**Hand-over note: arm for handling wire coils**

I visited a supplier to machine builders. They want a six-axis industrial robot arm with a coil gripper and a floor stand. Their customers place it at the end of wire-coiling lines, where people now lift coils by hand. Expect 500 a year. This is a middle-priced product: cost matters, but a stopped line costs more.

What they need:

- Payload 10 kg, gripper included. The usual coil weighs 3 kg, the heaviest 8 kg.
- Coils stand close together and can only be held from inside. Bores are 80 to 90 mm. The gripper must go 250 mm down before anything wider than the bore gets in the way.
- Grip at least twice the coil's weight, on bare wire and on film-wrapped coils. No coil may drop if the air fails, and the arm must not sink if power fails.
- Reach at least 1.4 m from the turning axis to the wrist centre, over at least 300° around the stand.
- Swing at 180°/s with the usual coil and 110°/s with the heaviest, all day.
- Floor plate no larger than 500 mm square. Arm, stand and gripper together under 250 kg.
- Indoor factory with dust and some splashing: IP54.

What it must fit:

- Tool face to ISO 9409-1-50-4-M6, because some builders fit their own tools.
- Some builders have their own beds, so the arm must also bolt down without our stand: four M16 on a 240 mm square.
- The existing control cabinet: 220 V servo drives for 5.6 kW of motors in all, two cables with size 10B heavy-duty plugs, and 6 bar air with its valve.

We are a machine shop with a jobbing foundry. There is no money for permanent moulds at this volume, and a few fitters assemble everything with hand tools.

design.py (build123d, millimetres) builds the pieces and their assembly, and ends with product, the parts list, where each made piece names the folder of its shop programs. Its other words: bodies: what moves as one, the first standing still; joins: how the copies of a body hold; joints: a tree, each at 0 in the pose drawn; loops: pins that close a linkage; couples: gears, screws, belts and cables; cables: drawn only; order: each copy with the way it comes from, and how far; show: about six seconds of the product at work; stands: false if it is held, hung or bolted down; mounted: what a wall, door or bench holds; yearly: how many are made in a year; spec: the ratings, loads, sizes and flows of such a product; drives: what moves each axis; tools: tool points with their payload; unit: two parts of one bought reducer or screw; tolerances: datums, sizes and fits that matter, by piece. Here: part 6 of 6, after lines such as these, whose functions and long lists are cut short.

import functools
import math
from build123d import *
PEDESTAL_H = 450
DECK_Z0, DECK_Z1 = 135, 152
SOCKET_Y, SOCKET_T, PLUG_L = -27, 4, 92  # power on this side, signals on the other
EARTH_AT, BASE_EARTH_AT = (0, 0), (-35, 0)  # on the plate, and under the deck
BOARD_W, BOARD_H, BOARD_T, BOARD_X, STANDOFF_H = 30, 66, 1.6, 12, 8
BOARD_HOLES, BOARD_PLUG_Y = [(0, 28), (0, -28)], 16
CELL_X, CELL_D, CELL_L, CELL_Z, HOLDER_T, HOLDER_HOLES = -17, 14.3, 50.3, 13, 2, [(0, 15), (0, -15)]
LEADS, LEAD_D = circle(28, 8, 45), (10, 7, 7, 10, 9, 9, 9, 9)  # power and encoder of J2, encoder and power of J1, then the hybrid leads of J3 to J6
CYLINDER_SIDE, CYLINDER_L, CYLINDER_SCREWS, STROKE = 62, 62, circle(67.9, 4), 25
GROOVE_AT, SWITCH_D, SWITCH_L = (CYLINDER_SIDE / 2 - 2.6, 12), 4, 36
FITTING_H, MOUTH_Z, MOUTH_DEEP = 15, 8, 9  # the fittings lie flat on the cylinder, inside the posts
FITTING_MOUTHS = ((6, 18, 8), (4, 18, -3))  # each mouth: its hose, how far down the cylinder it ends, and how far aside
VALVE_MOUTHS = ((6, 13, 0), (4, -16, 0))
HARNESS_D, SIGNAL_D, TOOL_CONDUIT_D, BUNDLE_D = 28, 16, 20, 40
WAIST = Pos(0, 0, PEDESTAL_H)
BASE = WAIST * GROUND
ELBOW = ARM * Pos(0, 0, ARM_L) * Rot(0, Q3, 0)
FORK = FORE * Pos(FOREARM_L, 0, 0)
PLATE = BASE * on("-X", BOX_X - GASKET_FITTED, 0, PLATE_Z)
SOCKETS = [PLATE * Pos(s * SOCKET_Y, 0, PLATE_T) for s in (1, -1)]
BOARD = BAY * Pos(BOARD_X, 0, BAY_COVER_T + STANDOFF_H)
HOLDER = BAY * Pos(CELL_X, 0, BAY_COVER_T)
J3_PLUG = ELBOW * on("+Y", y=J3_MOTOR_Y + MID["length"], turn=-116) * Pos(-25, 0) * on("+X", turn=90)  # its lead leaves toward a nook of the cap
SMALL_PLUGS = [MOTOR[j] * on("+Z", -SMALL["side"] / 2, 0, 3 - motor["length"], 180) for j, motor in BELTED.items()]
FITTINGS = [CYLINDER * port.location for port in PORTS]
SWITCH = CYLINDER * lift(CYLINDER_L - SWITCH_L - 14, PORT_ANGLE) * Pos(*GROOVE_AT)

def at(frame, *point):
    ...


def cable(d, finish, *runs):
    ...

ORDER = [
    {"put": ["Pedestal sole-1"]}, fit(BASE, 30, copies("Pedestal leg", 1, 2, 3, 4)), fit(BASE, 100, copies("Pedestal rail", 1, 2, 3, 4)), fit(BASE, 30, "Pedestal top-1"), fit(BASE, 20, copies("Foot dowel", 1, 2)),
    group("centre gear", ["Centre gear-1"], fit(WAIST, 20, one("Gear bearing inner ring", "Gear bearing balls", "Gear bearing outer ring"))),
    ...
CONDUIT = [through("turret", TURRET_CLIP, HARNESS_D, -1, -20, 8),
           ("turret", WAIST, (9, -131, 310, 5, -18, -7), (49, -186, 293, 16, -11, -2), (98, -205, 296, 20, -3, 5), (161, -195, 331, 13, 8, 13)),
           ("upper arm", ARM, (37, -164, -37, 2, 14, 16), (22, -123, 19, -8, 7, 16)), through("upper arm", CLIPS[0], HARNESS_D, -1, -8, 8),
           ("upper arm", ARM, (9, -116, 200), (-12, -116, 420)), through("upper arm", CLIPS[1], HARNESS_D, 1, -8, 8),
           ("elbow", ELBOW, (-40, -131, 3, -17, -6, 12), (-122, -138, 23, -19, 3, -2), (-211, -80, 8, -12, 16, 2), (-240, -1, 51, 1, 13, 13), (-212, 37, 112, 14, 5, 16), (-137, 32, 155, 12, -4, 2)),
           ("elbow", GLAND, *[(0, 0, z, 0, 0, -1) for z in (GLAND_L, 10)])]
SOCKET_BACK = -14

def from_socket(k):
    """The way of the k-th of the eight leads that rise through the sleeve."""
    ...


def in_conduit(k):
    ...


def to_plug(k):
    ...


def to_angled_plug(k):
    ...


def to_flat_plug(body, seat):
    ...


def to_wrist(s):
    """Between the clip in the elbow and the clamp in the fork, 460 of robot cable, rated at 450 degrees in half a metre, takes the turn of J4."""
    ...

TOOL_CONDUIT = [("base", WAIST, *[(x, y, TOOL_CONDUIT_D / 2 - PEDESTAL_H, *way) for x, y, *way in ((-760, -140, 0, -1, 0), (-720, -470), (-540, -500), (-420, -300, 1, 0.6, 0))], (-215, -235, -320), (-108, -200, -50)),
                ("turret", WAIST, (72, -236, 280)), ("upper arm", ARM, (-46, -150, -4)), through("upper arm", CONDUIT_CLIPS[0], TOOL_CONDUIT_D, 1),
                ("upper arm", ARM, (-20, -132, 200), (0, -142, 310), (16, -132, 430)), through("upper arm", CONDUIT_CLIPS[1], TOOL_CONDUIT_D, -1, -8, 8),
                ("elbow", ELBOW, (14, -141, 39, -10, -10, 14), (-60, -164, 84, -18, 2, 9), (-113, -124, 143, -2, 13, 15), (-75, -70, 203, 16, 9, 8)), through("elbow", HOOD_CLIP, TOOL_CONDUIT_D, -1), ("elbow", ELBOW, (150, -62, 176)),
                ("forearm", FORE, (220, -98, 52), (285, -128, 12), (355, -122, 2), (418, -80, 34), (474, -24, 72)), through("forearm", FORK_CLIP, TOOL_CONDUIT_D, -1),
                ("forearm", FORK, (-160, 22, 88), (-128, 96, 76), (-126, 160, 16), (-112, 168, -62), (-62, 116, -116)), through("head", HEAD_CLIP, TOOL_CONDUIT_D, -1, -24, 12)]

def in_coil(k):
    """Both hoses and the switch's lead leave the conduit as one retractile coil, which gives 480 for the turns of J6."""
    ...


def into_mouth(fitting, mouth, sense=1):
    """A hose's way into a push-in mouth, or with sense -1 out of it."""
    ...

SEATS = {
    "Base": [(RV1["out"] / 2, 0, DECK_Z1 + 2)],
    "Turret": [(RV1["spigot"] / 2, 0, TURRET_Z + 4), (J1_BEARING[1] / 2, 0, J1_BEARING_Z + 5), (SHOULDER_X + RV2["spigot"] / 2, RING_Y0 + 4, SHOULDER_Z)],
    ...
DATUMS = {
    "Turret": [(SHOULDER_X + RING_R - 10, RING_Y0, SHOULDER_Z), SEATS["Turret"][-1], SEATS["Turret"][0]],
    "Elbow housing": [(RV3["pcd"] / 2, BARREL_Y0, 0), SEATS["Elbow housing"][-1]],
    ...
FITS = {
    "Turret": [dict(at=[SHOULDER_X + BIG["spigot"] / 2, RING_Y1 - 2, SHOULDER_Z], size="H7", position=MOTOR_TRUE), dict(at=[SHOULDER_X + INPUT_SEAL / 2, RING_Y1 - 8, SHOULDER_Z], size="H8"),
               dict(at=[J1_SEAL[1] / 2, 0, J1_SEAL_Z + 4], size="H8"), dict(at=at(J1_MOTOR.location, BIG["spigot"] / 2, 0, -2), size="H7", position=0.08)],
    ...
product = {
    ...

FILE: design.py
    # Supply, all from the control cabinet through the two heavy-duty plugs and behind the cabinet's breakers; its stop button opens the drives' contactors and drops the brakes:
    #   220 V three-phase from six servo drives, on the 18 power contacts: J1 and J2 8 A (24 A peak), J3 6 A (18 A), J4 and J5 2.8 A (8.4 A), J6 1.5 A (4.5 A)
    #   24 V 3 A from the cabinet's brake relays to the six brakes, on 12 signal contacts, then in each motor's power lead
    #   5 V 0.6 A and a serial pair from each drive to its encoder, on 24 signal contacts: leads of their own at J1 and J2, hybrid leads at J3 to J6
    #   3.6 V 0.2 mA from the cell through the battery board and its 50 mA fuse to the encoders' battery cores at the signal socket, in two-core leads
    #   earth from the socket to a screw on the connector plate and one in the base, and in each motor's lead to the link that carries it
    #   6 bar air from the cabinet's 5/2 valve in two hoses, inside the tool conduit, to the cylinder; the check valve keeps the grip when the air fails, and the release hose opens it
    #   24 V 20 mA to the cylinder switch and two inputs back (jaws shut, coil held), in a four-core lead beside the hoses
    "cables": [
        cable(HARNESS_D, "#36383c plastic", ("base", SOCKETS[0], (0, 0, PLUG_L, 0, 0, 1)), ("base", BASE, (-378, -47, 50), (-417, -79, -20), (-418, -70, -120), (-422, -40, -300), (-550, -20, HARNESS_D / 2 - PEDESTAL_H, -1, 0, 0))),
        cable(SIGNAL_D, "#36383c plastic", ("base", SOCKETS[1], (0, 0, PLUG_L, 0, 0, 1)), ("base", BASE, (-372, -10, 50), (-416, -55, -20), (-418, -47, -120), (-422, -17, -300), (-550, 3, SIGNAL_D / 2 - PEDESTAL_H, -1, 0, 0))),
        cable(HARNESS_D, "black rubber", *CONDUIT),
        cable(LEAD_D[0], "black rubber", *from_socket(0), ("turret", WAIST, (26, 40, 320), (66, 98, 302), (120, 130, 280)), to_plug(0)),
        cable(LEAD_D[1], "black rubber", *from_socket(1), ("turret", WAIST, (10, 28, 330), (42, 82, 324), (78, 140, 285), (126, 162, 278)), to_plug(1)),
        cable(LEAD_D[2], "black rubber", *from_socket(2), ("turret", WAIST, (-20, -2, 345), (-58, -14, 392)), to_angled_plug(1)),
        cable(LEAD_D[3], "black rubber", *from_socket(3), ("turret", WAIST, (-28, -15, 330), (-62, -16, 360)), to_angled_plug(0)),
        cable(LEAD_D[4], "black rubber", *in_conduit(0), ("elbow", ELBOW, (-35, 28, 156, 18, -1, -10), (-16, 29, 130, 7, 1, -19), (7, 31, 96, 14, -1, -14), (30, 29, 76, 16, -1, -12),
              (73, 17, 54, 15, -13, -1), (88, -8, 64, 2, -15, 12), (78, -26, 88, -13, -4, 15), (38, -15, 105, -16, 12, -1)), to_flat_plug("elbow", SMALL_PLUGS[0])),
        cable(LEAD_D[5], "black rubber", *in_conduit(1), ("elbow", ELBOW, (-50, 18, 159, 20, 4, -7), (-19, 26, 115, 8, -4, -19), (-3, 11, 91, 15, -9, -10)), *to_wrist(1),
              ("forearm", FORK, (-252, 1, 12, 18, 2, 15), (-235, 7, 34, 12, 7, 13), (-213, 18, 43, 19, 8, -1), (-165, 16, 39, 17, -10, -2)), to_flat_plug("forearm", SMALL_PLUGS[2])),
        cable(LEAD_D[6], "black rubber", *in_conduit(2), ("elbow", ELBOW, (-45, 18, 146, 18, 3, -12), (-22, 15, 101, 6, -11, -17), (-12, 5, 89, 16, -11, -9)), *to_wrist(-1),
              ("forearm", FORK, (-253, 8, -3, 14, 14, 3)), to_flat_plug("forearm", SMALL_PLUGS[1])),
        cable(LEAD_D[7], "black rubber", *in_conduit(3), ("elbow", ELBOW, (-43, 29, 145, 16, 4, -12), (-29, 31, 117, 2, -4, -20), (-23, 15, 82, 5, -4, -22), (-17, 23, 55, 4, 16, -17),
              (-14, 46, 45.5, 0, 1, 0), (-21, 100, 45.5), (-22, 160, 45.5, 0, 1, 0)), to_flat_plug("elbow", J3_PLUG)),
        cable(8, "black rubber", ("base", SOCKETS[1], (8, -25, SOCKET_BACK, 0, 0, -1)), ("base", PLATE, (8, -25, -36)), ("base", SOCKETS[0], (8, -25, SOCKET_BACK, 0, 0, 1))),  # the brake and encoder cores, parted from the motor leads
        cable(3, "#b8b83a plastic", ("base", SOCKETS[0], (0, 26, SOCKET_BACK, 0, 0, -1)), ("base", PLATE, (-12, 16, -24), (*EARTH_AT, -4.8, 0, 0, 1))),
        cable(3, "#b8b83a plastic", ("base", SOCKETS[0], (0, -26, SOCKET_BACK, 0, 0, -1)), ("base", BASE, (-130, -20, 99), (-62, -6, 108), (*BASE_EARTH_AT, DECK_Z0 - 6, 0, 0, 1))),

        cable(3, "red plastic", ("base", HOLDER, (0, CELL_L / 2 + 2.5, CELL_Z, 0, 1, 0), (8, 35, 18)), ("base", BOARD, (0, BOARD_PLUG_Y, 9, 0, 0, -1), (0, BOARD_PLUG_Y, BOARD_T, 0, 0, -1))),
        cable(3, "black rubber", ("base", BOARD, (0, -BOARD_PLUG_Y, BOARD_T, 0, 0, 1), (0, -BOARD_PLUG_Y, 35)), ("base", BASE, (-45, -62, 78), (-100, -20, 50), (-150, 14, 42)), ("base", SOCKETS[1], (0, 25, SOCKET_BACK, 0, 0, 1))),
        cable(TOOL_CONDUIT_D, "black rubber", *TOOL_CONDUIT),
        cable(6, "black rubber", *in_coil(0), ("tool", FITTINGS[1], (0, 10.4, MOUTH_Z, -1, 0, 0)), into_mouth(FITTINGS[0], FITTING_MOUTHS[0])),
        cable(6, "black rubber", *in_coil(1), into_mouth(FITTINGS[1], VALVE_MOUTHS[0])),
        cable(4, "black rubber", into_mouth(FITTINGS[0], FITTING_MOUTHS[1], -1), into_mouth(FITTINGS[1], VALVE_MOUTHS[1])),  # the check valve's pilot
        cable(3, "black rubber", *in_coil(2), ("tool", SWITCH, *[(0, 0, z, 0, 0, -1) for z in (SWITCH_L + 12, SWITCH_L)])),
    ],
    "order": ORDER,
    "show": [
        {"move": {"J2": -14, "J3": -8, "J5": 22}, "seconds": 0.8},
        {"move": {"J1": 75, "J6": 90}, "seconds": 1.2},
        {"move": {"J2": 22, "J3": 4, "J5": -26}, "seconds": 0.9},
        {"move": {"gripper": STROKE}, "seconds": 0.4},
        {"move": {"J2": -20, "J3": -14, "J4": 40, "J5": -10}, "seconds": 0.9},
        {"move": {"J1": 0, "J2": -14, "J3": -8, "J4": 0, "J5": 22, "J6": 0}, "seconds": 1.2},
        {"move": {"J2": 0, "J3": 0, "J5": 0}, "seconds": 0.7},
        {"move": {"gripper": 0}, "seconds": 0.4},
    ],
    "stands": False,
    "mounted": ["Pedestal sole-1"],  # on four M16 anchors
    "spec": {"grams": 204000, "volts": 220, "watts": 5600, "ip": 54, "mates": [["Tool flange-1", "PCD 50"], ["Base-1", "holes 240"]],
             "flows": [{"of": "air", "bar": 6, "in": at(fitting, 3.5, mouths[0][2], MOUTH_Z), "out": at(fitting, 0, 0, -15), "bore": 2} for fitting, mouths in zip(FITTINGS, (FITTING_MOUTHS, VALVE_MOUTHS))]},
    "tolerances": {name: {"general": "ISO 2768-mK", **({"datums": [list(p) for p in DATUMS[name]]} if name in DATUMS else {}),
                          "features": [{**f, "ra": 1.6} for f in [dict(at=list(p), size="H7") for p in SEATS.get(name, [])] + FITS.get(name, [])]} for name in SEATS | FITS},
}
